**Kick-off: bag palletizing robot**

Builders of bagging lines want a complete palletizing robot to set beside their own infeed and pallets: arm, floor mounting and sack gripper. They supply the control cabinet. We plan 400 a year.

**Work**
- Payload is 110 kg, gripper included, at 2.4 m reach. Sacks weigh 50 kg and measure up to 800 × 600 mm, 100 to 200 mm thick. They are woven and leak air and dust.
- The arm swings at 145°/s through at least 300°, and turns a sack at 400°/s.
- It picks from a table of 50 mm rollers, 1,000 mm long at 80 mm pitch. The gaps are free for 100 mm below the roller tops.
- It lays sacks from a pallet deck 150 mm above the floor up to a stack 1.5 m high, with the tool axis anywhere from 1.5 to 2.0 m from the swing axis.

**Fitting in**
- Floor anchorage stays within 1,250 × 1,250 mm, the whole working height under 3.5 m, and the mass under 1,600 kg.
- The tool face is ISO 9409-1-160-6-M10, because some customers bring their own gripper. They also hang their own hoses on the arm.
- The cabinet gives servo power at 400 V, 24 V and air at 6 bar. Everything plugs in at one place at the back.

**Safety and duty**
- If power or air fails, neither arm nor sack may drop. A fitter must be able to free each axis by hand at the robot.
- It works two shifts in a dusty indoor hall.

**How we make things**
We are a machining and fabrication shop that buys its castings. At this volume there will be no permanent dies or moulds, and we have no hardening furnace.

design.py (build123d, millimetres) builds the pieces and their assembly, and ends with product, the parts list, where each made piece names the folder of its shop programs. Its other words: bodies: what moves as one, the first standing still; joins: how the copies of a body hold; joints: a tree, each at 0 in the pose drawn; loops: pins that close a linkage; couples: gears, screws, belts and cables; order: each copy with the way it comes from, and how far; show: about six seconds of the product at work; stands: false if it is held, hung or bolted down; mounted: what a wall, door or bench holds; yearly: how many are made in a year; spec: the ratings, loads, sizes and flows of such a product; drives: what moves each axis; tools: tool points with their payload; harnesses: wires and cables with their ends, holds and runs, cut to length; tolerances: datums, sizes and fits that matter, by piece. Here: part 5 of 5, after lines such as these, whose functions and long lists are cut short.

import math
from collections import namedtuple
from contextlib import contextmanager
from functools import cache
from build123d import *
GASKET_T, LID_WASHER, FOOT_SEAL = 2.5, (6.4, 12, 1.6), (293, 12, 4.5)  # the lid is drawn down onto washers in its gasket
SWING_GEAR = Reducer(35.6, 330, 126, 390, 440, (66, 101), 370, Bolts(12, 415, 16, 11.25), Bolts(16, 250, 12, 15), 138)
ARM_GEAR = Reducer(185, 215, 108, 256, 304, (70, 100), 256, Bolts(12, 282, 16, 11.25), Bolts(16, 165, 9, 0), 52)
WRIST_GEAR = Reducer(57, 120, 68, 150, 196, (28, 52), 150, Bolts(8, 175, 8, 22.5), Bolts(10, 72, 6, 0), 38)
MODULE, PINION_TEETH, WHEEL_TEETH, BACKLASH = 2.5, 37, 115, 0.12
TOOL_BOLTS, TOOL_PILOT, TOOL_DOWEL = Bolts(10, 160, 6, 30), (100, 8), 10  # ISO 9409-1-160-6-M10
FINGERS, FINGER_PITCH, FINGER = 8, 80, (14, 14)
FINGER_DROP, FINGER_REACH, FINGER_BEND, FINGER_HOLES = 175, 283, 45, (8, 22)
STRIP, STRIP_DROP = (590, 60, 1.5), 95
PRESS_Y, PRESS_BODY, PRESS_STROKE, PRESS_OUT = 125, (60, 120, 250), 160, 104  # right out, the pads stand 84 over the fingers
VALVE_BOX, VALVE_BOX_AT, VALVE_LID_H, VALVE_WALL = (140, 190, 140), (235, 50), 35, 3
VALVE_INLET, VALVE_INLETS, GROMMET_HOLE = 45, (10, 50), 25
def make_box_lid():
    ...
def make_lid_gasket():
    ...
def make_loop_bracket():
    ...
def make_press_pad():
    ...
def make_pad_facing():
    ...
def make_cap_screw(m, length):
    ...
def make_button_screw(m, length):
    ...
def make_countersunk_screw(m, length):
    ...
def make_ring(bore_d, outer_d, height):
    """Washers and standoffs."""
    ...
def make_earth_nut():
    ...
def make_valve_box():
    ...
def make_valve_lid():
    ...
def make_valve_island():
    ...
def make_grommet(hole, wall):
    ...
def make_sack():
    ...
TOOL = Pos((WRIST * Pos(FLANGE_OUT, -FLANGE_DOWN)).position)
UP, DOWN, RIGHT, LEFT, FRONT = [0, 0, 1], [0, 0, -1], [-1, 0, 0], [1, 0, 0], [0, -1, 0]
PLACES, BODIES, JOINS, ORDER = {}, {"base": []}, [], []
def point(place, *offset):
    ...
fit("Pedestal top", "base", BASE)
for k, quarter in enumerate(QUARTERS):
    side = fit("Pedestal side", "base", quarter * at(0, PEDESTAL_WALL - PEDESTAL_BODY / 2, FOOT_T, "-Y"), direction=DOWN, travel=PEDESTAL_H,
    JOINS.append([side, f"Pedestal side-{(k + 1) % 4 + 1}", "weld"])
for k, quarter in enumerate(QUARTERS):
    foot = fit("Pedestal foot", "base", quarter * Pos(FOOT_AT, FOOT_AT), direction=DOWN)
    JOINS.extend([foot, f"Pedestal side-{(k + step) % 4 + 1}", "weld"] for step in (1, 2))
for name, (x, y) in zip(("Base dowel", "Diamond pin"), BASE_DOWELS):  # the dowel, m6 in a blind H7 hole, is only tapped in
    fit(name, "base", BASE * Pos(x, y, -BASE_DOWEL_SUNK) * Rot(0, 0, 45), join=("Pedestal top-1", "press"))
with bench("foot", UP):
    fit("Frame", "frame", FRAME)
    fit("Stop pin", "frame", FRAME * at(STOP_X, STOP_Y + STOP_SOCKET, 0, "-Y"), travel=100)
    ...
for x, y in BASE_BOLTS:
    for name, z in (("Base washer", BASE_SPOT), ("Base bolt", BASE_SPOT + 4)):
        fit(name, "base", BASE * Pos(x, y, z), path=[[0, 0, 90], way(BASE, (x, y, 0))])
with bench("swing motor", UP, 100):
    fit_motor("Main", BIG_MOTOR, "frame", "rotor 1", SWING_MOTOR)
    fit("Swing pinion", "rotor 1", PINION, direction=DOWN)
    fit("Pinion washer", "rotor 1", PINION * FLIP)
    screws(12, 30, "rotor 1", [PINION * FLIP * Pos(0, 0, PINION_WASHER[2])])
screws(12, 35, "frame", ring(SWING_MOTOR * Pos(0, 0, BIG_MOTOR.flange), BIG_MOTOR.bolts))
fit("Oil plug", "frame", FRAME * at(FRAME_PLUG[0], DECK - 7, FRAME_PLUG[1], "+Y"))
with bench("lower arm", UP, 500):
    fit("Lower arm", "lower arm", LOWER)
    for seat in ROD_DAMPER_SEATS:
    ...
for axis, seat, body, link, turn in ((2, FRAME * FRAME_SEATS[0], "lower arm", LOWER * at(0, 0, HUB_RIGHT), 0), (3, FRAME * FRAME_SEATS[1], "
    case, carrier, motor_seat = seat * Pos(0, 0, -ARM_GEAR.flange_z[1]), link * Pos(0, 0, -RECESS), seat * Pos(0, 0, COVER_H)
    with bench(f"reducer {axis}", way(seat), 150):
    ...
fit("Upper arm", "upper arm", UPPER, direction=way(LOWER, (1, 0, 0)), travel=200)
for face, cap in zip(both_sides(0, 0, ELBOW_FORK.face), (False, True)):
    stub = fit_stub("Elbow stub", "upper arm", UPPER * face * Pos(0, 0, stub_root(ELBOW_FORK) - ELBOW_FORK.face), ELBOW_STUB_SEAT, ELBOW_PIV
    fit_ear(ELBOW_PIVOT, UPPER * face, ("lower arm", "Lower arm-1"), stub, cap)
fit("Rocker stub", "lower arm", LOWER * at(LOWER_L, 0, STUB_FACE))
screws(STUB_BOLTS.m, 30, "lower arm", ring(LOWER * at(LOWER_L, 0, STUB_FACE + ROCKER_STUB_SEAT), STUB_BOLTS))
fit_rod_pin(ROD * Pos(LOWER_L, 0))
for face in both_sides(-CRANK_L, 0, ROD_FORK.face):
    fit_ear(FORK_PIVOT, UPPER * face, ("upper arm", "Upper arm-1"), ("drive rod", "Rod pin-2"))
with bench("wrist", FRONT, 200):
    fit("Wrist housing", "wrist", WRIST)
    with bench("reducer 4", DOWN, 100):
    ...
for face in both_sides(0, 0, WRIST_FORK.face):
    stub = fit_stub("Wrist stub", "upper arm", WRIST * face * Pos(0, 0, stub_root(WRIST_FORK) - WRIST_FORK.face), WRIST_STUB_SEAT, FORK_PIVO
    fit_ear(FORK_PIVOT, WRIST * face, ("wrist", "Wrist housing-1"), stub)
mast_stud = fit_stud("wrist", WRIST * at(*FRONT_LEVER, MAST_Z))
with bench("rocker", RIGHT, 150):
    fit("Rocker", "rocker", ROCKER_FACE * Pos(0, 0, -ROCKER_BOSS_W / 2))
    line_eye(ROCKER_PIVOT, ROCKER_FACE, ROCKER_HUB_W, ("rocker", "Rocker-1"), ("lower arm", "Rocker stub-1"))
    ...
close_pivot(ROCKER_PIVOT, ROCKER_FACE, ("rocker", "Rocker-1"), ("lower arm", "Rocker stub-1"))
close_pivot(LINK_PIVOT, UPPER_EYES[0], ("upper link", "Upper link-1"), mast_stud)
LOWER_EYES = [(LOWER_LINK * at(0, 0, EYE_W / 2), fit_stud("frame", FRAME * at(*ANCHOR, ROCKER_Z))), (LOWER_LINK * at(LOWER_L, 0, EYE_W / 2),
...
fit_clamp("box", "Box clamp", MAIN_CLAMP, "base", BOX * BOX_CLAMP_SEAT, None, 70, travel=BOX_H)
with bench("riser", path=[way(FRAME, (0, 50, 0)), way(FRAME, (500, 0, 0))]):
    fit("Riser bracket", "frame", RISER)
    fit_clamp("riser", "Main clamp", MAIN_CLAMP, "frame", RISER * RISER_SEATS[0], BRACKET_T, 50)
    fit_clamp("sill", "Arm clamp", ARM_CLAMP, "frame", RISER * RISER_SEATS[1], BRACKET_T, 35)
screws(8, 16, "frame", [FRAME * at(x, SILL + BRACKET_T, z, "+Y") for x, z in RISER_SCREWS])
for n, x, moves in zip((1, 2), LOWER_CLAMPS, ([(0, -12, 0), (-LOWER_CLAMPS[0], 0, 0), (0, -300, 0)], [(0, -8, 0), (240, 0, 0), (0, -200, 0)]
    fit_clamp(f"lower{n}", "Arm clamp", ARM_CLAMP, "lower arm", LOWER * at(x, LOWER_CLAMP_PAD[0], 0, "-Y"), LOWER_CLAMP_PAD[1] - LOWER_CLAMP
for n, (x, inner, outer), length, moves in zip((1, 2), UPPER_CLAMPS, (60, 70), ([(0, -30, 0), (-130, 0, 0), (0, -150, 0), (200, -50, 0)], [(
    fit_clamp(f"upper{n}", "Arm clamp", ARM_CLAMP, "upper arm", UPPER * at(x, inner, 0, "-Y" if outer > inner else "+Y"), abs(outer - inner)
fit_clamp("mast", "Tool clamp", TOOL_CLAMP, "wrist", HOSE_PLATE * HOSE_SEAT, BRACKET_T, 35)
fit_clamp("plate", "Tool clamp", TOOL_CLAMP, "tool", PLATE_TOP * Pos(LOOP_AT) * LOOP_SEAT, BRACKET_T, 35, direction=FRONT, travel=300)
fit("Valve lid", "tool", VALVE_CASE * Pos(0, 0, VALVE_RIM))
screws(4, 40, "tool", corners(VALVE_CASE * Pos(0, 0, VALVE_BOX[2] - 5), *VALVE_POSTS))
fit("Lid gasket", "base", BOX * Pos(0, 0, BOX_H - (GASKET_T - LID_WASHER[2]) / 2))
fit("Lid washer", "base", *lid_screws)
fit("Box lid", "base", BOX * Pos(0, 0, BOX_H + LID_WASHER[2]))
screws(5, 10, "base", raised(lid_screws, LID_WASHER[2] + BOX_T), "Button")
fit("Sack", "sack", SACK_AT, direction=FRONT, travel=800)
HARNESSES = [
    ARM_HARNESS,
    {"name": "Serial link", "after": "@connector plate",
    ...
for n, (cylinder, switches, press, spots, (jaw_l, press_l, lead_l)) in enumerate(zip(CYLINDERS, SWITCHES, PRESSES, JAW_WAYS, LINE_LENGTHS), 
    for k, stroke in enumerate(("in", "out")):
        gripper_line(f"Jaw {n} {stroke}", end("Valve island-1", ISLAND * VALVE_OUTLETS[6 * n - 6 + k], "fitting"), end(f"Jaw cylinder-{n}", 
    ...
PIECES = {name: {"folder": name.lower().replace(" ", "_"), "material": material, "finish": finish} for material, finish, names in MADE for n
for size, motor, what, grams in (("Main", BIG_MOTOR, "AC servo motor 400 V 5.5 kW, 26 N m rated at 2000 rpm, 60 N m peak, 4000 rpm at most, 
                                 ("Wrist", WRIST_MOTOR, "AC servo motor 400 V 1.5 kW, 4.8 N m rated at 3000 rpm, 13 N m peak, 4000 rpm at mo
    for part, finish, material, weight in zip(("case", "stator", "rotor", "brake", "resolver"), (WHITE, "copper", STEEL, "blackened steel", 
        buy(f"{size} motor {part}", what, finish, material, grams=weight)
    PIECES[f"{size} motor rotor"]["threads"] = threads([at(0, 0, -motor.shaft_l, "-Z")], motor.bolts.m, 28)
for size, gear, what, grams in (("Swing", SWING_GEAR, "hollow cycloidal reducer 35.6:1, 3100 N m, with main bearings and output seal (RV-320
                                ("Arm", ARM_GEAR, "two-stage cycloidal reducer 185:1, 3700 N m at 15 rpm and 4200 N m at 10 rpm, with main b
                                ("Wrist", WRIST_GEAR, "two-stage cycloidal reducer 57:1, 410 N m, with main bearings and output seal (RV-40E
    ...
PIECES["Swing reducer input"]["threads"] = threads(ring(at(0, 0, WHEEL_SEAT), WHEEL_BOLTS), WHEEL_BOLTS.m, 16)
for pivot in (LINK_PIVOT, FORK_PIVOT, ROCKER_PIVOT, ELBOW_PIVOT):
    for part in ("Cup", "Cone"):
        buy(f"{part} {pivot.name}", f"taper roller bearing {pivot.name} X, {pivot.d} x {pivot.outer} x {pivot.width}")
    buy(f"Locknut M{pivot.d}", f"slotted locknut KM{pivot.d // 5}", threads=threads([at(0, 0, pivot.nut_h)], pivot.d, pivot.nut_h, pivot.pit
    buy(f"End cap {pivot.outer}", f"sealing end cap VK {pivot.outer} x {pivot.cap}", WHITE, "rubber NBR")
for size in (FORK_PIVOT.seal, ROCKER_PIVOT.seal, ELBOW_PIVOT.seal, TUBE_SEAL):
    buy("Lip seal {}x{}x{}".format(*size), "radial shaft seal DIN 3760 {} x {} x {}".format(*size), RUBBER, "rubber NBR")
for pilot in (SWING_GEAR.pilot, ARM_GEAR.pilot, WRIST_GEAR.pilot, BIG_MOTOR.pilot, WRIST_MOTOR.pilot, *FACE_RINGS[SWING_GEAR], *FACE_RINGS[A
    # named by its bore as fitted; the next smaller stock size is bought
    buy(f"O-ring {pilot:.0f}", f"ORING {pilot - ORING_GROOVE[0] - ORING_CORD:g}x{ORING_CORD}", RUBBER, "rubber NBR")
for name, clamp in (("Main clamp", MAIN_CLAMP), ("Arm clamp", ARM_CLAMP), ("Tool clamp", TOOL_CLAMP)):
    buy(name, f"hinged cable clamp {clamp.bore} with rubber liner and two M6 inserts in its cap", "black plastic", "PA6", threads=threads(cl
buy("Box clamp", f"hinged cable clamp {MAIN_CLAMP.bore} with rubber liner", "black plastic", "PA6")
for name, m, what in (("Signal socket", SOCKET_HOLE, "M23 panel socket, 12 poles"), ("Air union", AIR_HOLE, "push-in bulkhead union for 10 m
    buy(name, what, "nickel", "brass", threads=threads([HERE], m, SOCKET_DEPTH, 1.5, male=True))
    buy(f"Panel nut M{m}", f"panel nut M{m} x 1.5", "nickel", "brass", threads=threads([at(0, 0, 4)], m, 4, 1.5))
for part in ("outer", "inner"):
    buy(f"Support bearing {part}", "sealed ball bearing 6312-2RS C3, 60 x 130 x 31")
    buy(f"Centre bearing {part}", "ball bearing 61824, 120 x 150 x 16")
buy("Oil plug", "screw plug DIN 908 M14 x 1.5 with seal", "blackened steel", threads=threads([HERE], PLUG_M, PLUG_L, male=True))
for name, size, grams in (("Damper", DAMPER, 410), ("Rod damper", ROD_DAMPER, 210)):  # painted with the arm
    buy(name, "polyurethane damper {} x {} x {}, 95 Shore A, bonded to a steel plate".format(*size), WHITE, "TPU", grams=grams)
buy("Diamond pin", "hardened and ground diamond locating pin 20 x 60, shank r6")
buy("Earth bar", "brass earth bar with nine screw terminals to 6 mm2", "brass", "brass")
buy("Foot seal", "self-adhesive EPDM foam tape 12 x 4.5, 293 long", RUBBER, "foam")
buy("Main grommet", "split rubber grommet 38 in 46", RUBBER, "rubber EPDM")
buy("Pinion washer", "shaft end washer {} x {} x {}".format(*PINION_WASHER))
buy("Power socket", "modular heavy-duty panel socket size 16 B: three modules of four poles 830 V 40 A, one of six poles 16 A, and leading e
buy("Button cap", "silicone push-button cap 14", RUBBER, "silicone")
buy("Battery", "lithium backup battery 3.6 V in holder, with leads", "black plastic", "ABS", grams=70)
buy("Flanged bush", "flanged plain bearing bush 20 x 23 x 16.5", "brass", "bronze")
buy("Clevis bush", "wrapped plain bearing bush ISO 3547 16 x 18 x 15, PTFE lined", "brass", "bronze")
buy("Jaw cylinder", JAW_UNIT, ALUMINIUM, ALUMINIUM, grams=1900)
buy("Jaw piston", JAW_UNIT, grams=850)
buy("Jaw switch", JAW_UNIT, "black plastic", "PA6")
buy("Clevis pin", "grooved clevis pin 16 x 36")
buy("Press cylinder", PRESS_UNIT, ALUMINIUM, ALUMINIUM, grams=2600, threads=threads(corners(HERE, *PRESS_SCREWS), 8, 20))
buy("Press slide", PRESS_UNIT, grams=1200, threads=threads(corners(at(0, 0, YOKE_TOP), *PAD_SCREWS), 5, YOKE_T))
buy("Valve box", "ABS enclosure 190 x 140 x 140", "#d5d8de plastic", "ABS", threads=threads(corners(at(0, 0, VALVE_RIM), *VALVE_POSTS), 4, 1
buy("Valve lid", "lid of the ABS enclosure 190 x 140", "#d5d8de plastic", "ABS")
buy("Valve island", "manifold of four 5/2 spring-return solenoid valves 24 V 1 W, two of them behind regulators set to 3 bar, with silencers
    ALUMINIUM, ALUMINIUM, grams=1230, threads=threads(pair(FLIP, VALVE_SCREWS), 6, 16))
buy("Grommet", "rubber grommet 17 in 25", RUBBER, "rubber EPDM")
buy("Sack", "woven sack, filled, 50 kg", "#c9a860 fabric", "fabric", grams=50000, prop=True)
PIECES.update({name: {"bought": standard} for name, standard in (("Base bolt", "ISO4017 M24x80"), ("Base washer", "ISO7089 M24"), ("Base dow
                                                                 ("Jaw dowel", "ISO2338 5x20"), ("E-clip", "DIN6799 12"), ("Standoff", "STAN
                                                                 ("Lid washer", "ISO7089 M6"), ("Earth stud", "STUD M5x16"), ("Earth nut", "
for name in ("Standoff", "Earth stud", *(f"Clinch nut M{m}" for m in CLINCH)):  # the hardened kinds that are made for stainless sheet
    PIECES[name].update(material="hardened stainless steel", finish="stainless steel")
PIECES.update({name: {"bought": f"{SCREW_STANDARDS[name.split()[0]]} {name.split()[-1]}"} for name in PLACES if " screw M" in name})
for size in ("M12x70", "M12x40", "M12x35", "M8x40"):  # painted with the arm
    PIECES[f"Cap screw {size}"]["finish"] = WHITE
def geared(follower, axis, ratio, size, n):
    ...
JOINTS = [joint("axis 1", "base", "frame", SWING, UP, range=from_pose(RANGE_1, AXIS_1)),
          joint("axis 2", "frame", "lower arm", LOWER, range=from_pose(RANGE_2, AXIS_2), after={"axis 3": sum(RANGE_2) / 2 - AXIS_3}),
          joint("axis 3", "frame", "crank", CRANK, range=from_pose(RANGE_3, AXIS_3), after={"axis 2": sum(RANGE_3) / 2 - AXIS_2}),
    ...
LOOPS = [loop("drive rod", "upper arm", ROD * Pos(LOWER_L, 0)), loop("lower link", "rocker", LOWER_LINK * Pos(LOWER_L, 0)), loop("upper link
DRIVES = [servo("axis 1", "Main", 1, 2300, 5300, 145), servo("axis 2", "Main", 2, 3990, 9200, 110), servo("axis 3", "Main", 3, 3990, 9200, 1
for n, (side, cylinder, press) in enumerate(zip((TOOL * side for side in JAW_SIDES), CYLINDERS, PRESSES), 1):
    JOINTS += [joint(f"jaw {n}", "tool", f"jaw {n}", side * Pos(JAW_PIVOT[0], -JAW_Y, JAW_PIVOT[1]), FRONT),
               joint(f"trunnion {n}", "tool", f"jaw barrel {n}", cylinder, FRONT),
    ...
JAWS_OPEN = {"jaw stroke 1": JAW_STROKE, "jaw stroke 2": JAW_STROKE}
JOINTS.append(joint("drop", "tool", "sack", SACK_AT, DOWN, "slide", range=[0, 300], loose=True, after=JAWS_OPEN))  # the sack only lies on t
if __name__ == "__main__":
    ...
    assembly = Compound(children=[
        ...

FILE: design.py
        PLACES["Loop bracket"][0] * make_loop_bracket(),  # Loop bracket-1
        PLACES["Valve box"][0] * make_valve_box(),  # Valve box-1
        PLACES["Valve island"][0] * make_valve_island(),  # Valve island-1
        *[place * make_grommet(GROMMET_HOLE, VALVE_WALL) for place in PLACES["Grommet"]],  # Grommet
        *[place * make_press_pad() for place in PLACES["Press pad"]],  # Press pad
        *[place * make_pad_facing() for place in PLACES["Pad facing"]],  # Pad facing
        PLACES["Valve lid"][0] * make_valve_lid(),  # Valve lid-1
        *[place * make_earth_nut() for place in PLACES["Earth nut"]],  # Earth nut
        PLACES["Lid gasket"][0] * make_lid_gasket(),  # Lid gasket-1
        *[place * make_ring(*LID_WASHER) for place in PLACES["Lid washer"]],  # Lid washer
        PLACES["Box lid"][0] * make_box_lid(),  # Box lid-1
        PLACES["Sack"][0] * make_sack(),  # Sack-1
        PLACES["Cap screw M16x45"][0] * make_cap_screw(16, 45),  # Cap screw M16x45-1
        *[place * make_cap_screw(8, 25) for place in PLACES["Cap screw M8x25"]],  # Cap screw M8x25
        *[place * make_cap_screw(12, 40) for place in PLACES["Cap screw M12x40"]],  # Cap screw M12x40
        *[place * make_cap_screw(16, 60) for place in PLACES["Cap screw M16x60"]],  # Cap screw M16x60
        PLACES["Cap screw M12x30"][0] * make_cap_screw(12, 30),  # Cap screw M12x30-1
        *[place * make_cap_screw(12, 35) for place in PLACES["Cap screw M12x35"]],  # Cap screw M12x35
        *[place * make_cap_screw(6, 16) for place in PLACES["Cap screw M6x16"]],  # Cap screw M6x16

        *[place * make_cap_screw(8, 16) for place in PLACES["Cap screw M8x16"]],  # Cap screw M8x16
        *[place * make_countersunk_screw(6, 70) for place in PLACES["Countersunk screw M6x70"]],  # Countersunk screw M6x70
        *[place * make_cap_screw(16, 110) for place in PLACES["Cap screw M16x110"]],  # Cap screw M16x110
        *[place * make_cap_screw(12, 70) for place in PLACES["Cap screw M12x70"]],  # Cap screw M12x70
        *[place * make_countersunk_screw(6, 60) for place in PLACES["Countersunk screw M6x60"]],  # Countersunk screw M6x60
        *[place * make_cap_screw(20, 70) for place in PLACES["Cap screw M20x70"]],  # Cap screw M20x70
        PLACES["Cap screw M8x45"][0] * make_cap_screw(8, 45),  # Cap screw M8x45-1
        *[place * make_cap_screw(16, 90) for place in PLACES["Cap screw M16x90"]],  # Cap screw M16x90
        *[place * make_cap_screw(8, 40) for place in PLACES["Cap screw M8x40"]],  # Cap screw M8x40
        *[place * make_cap_screw(10, 25) for place in PLACES["Cap screw M10x25"]],  # Cap screw M10x25
        *[place * make_cap_screw(12, 80) for place in PLACES["Cap screw M12x80"]],  # Cap screw M12x80
        *[place * make_button_screw(5, 8) for place in PLACES["Button screw M5x8"]],  # Button screw M5x8
        *[place * make_cap_screw(3, 8) for place in PLACES["Cap screw M3x8"]],  # Cap screw M3x8
        *[place * make_cap_screw(4, 10) for place in PLACES["Cap screw M4x10"]],  # Cap screw M4x10
        *[place * make_button_screw(4, 8) for place in PLACES["Button screw M4x8"]],  # Button screw M4x8
        *[place * make_cap_screw(6, 50) for place in PLACES["Cap screw M6x50"]],  # Cap screw M6x50
        *[place * make_cap_screw(6, 70) for place in PLACES["Cap screw M6x70"]],  # Cap screw M6x70
        *[place * make_cap_screw(6, 35) for place in PLACES["Cap screw M6x35"]],  # Cap screw M6x35
        *[place * make_cap_screw(10, 35) for place in PLACES["Cap screw M10x35"]],  # Cap screw M10x35
        *[place * make_cap_screw(8, 30) for place in PLACES["Cap screw M8x30"]],  # Cap screw M8x30
        *[place * make_cap_screw(6, 30) for place in PLACES["Cap screw M6x30"]],  # Cap screw M6x30
        *[place * make_cap_screw(8, 55) for place in PLACES["Cap screw M8x55"]],  # Cap screw M8x55
        *[place * make_cap_screw(6, 12) for place in PLACES["Cap screw M6x12"]],  # Cap screw M6x12
        *[place * make_cap_screw(6, 25) for place in PLACES["Cap screw M6x25"]],  # Cap screw M6x25
        *[place * make_cap_screw(10, 30) for place in PLACES["Cap screw M10x30"]],  # Cap screw M10x30
        *[place * make_button_screw(5, 10) for place in PLACES["Button screw M5x10"]],  # Button screw M5x10
        *[place * make_cap_screw(4, 40) for place in PLACES["Cap screw M4x40"]],  # Cap screw M4x40
    ])

product = {
    "name": "Bag palletizing robot, 110 kg at 2.4 m, with pedestal and finger gripper",
    "yearly": 400,
    "pieces": PIECES,
    "bodies": BODIES,
    "joins": JOINS,
    "joints": JOINTS,
    "loops": LOOPS,
    "couples": [geared("centre gear", "axis 1", SWING_GEAR.ratio, "Swing", 1),
                {"follows": "rotor 1", "drive": "centre gear", "ratio": -WHEEL_TEETH / PINION_TEETH, "between": ["Swing pinion-1", "Swing wheel-1"]},
                geared("rotor 2", "axis 2", ARM_GEAR.ratio, "Arm", 1),
                geared("rotor 3", "axis 3", ARM_GEAR.ratio, "Arm", 2),
                geared("rotor 4", "axis 4", WRIST_GEAR.ratio, "Wrist", 1)],
    "drives": DRIVES,
    "tools": [{"on": "Tool flange-1", "at": point(TOOL), "payload_kg": 110}],  # the rated 110 kg include gripper and sack
    "tolerances": {"together": [["Gripper plate", "Plain bracket"], ["Gripper plate", "Cylinder bracket"]]},  # with the brackets screwed on, the reamer runs through both before the dowels go in
    "harnesses": HARNESSES,
    "order": ORDER,
    "stands": False,
    "mounted": [f"Pedestal foot-{k}" for k in range(1, 5)],
    "show": [{"move": {"axis 4": 90}, "seconds": 0.6},  # in a fast loaded swing, one jaw stays on the outer side
             {"move": {"axis 1": 120, "axis 2": 20, "axis 3": 10}, "seconds": 1.7},
             {"move": {"axis 1": -50, "axis 2": 45, "axis 3": 40}, "seconds": 2},
             {"move": {"axis 2": 70, "axis 3": 55, "axis 4": 140}, "seconds": 0.9},
             {"move": JAWS_OPEN, "seconds": 0.6},
             {"move": {"drop": 300, "press 1": PRESS_OUT - PRESS_STROKE, "press 2": PRESS_OUT - PRESS_STROKE}, "seconds": 0.4},
             {"move": {"press 1": PRESS_OUT, "press 2": PRESS_OUT}, "seconds": 0.7}],
    "spec": {"grams": 1425000,
             "mates": [["Tool flange-1", f"PCD {TOOL_BOLTS.circle}"]],
             "loads": [{"on": "Tool flange-1", "newtons": 1080, "way": DOWN, "at": point(TOOL)},
                       {"on": "Finger-4", "newtons": 140, "way": DOWN, "at": point(PLACES["Finger"][3], -190, 0, FINGER[0] / 2 - FINGER_DROP)},  # its share of the pads, and of the sack at 3 g
                       {"on": "Finger-4", "newtons": 96, "way": LEFT, "at": point(PLACES["Finger"][3], 0, 0, -STRIP_DROP)}]},  # its share of the sack in the fastest swing
}
